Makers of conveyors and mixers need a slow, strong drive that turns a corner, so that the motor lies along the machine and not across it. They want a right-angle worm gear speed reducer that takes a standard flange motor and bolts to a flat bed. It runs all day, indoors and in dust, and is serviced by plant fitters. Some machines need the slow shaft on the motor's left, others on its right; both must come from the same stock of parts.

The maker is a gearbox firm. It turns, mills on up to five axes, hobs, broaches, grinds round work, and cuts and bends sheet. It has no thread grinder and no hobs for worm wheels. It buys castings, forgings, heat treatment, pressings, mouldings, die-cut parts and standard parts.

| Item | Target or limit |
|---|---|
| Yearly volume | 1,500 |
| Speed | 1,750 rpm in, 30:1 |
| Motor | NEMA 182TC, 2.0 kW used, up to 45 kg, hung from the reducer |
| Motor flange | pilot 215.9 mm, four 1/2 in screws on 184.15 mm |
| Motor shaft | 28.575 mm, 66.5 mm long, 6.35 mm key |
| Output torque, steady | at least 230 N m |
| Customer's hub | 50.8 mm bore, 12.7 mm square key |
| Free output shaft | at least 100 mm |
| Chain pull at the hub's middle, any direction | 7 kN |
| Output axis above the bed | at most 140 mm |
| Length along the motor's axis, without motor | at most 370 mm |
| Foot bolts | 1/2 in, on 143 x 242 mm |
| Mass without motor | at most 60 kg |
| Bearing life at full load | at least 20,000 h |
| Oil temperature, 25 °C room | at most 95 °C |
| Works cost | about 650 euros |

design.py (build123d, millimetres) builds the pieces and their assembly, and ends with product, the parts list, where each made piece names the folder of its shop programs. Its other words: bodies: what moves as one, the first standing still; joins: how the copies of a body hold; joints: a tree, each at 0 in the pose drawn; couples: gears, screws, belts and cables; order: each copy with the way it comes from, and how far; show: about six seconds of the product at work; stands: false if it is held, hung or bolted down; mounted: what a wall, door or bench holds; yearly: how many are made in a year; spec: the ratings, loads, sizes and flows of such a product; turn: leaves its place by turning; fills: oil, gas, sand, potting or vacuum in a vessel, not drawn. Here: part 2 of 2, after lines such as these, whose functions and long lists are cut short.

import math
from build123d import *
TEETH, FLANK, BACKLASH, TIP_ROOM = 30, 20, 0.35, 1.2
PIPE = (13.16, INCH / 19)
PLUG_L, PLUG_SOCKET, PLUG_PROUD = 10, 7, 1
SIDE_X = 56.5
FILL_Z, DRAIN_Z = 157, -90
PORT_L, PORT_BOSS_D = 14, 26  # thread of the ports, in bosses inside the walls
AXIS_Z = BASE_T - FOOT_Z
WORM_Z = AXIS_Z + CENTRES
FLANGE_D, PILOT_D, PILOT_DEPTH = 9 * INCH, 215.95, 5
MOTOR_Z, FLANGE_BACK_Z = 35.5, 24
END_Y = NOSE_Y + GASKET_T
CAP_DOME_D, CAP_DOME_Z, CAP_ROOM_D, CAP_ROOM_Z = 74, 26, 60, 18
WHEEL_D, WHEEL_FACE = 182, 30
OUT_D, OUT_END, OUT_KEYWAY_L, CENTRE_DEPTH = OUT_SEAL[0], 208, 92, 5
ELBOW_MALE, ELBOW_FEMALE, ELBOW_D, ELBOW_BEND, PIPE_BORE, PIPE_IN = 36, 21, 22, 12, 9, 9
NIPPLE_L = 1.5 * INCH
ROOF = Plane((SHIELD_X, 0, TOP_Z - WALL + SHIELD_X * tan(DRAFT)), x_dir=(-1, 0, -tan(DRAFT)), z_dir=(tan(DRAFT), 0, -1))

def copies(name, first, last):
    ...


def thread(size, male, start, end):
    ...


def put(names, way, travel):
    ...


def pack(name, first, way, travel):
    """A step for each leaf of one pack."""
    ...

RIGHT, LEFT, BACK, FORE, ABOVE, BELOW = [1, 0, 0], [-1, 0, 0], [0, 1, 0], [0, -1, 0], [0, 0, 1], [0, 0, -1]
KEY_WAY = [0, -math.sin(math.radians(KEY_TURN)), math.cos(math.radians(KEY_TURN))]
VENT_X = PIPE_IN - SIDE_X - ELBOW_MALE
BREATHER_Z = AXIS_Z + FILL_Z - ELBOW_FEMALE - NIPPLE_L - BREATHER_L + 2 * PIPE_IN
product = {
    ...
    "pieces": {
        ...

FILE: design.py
        "Vent nipple": {"bought": "pipe nipple R 1/4 x 1 1/2 in", "material": "mild steel S235", "finish": "zinc steel",
                        "threads": [thread(PIPE, True, [0, 0, 0], [0, 0, PLUG_L]),
                                    thread(PIPE, True, [0, 0, NIPPLE_L], [0, 0, NIPPLE_L - PLUG_L])]},
        "Breather": {"bought": "breather vent G 1/4 female", "material": "brass C360", "finish": "brass",
                     "threads": [thread(PIPE, False, [0, 0, 0], [0, 0, PIPE_IN + 3])]},
        "Drive pin": {"bought": "grooved pin 3 x 5, round head, steel, ISO 8746", "material": "mild steel S235",
                      "finish": "blackened steel", "grams": 0.5},
    },
    "bodies": {  # rollers and cages turn with their cones
        "frame": ["Housing-1"],
        "worm": ["Worm shaft-1", "Nut washer-1", "Lock nut-1", *copies("Input bearing cone", 1, 2)],
        "output": ["Output shaft-1", "Worm wheel-1", "Wheel key-1", "Output key-1", "Output spacer-1", *copies("Output bearing cone", 1, 2)],
    },
    "joins": [
        *[[cone, "Worm shaft-1", "press"] for cone in copies("Input bearing cone", 1, 2)],
        *[[name, "Output shaft-1", "press"] for name in ("Worm wheel-1", "Wheel key-1", "Output key-1", *copies("Output bearing cone", 1, 2))],
        *[[f"Output bearing cup-{k}", f"Output cover-{k}", "press"] for k in (1, 2)],
        ["Input seal-1", "Motor adaptor-1", "press"],
        ["Output seal-1", "Output cover-2", "press"],
        ["Bore plug-1", "Output cover-1", "press"],
        *[[name, "Housing-1", "press"] for name in copies("Drive pin", 1, 4)],
    ],
    "joints": [
        {"name": "input", "type": "hinge", "on": "frame", "moves": "worm", "at": [0, 0, WORM_Z], "axis": BACK},
        {"name": "output", "type": "hinge", "on": "frame", "moves": "output", "at": [0, 0, AXIS_Z], "axis": RIGHT},
    ],
    "couples": [{"follows": "output", "drive": "input", "ratio": 1 / TEETH, "between": ["Worm wheel-1", "Worm shaft-1"]}],
    "order": [
        {"put": ["Housing-1"]},
        put("Base-1", BELOW, 30),
        put(copies("Base screw", 1, 4), BELOW, 40),
        {"put": ["Vent shield-1"], "path": [[20, 0, -20], [0, 0, -130], [150, 0, 0]]},
        {"put": copies("Shield screw", 1, 2), "path": [list(ROOF.z_dir * 150), [150, 0, 0]]},
        put("Input spacer-1", BACK, 60),
        put("Input bearing cup-1", BACK, 60),
        {"group": "worm", "steps": [{"put": ["Worm shaft-1"]}, put("Input bearing cone-1", BACK, 70), put("Input bearing cone-2", BACK, 50),
                                    put("Nut washer-1", BACK, 30), put("Lock nut-1", BACK, 20)]},
        put("@worm", BACK, 310),
        put("Input bearing cup-2", BACK, 40),
        *pack("Cap", 1, BACK, 20),
        put("Rear cap-1", BACK, 30),
        put(copies("Cap screw", 1, 4), BACK, 40),
        {"group": "slow shaft", "steps": [{"put": ["Output shaft-1"]}, put("Wheel key-1", KEY_WAY, 20), put("Worm wheel-1", RIGHT, 120),
                                          put("Output spacer-1", RIGHT, 60), put("Output bearing cone-1", RIGHT, 30),
                                          put("Output bearing cone-2", LEFT, 160)]},
        {"put": ["@slow shaft"], "turn": {"at": [-WHEEL_FACE / 2, 0, AXIS_Z + WHEEL_D / 2], "axis": BACK, "angle": 20},  # swung in under the worm
         "path": [[-WHEEL_FACE / 2, 0, -1], [-160, 0, 0]]},
        {"group": "closed cover", "steps": [{"put": ["Output cover-1"]}, put("Output bearing cup-1", LEFT, 50)]},
        *pack("Cover", 1, RIGHT, 40),
        put("@closed cover", RIGHT, 50),
        put(copies("Cover screw", 1, 8), RIGHT, 40),
        {"group": "open cover", "steps": [{"put": ["Output cover-2"]}, put("Output bearing cup-2", RIGHT, 50)]},
        *pack("Cover", 3, LEFT, 160),
        put("@open cover", LEFT, 180),
        put(copies("Cover screw", 9, 16), LEFT, 40),
        put("End gasket-1", FORE, 40),
        put("Motor adaptor-1", FORE, 50),
        put(copies("Adaptor screw", 1, 4), FORE, 60),
        put("Input seal-1", FORE, 40),
        put("Output seal-1", LEFT, 130),
        put("Bore plug-1", RIGHT, 20),
        put("Output key-1", KEY_WAY, 20),
        put("Pipe plug-2", FORE, 20),
        put("Pipe plug-3", LEFT, 20),
        put("Pipe plug-1", RIGHT, 20),
        put("Vent elbow-1", LEFT, 20),
        put("Vent nipple-1", BELOW, 12),
        put("Breather-1", BELOW, 12),
        put("Nameplate-1", ABOVE, 10),
        put(copies("Drive pin", 1, 4), ABOVE, 10),
    ],
    "show": [{"move": {"input": 5400}, "seconds": 6, "steady": True}],
    "stands": False,
    "mounted": ["Base-1"],
    "fills": [{"in": "Housing-1", "of": "gear oil", "litres": 2.3}],
    "spec": {
        "mates": [["Motor adaptor-1", "NEMA 182TC input"], ["Worm shaft-1", "keyed hub 1 1/8 in"], ["Output shaft-1", "keyed shaft 2 in"]],
        "work": [{"drive": "input", "by": "motor", "out": "output", "travel": 360 / TEETH, "newtons": 260000, "rated": 11000}],  # torques in N mm
        "loads": [{"joint": "input", "newton_metres": 11}, {"joint": "output", "newton_metres": 260},
                  {"on": "Output shaft-1", "newtons": 8000, "way": BELOW, "at": [OUT_KEYWAY_L / 2 - OUT_END, 0, AXIS_Z]}],
        "flows": [{"of": "air", "bar": 0.1, "in": [PORT_L - SIDE_X, 0, AXIS_Z + FILL_Z], "out": [VENT_X, 0, BREATHER_Z + 1], "bore": 2}],
        "size": [OUT_END + FLANGE_D / 2, END_Y + MOTOR_Z + PILOT_DEPTH + END_Y + CAP_DOME_Z, WORM_Z + FLANGE_D / 2],
    },
}
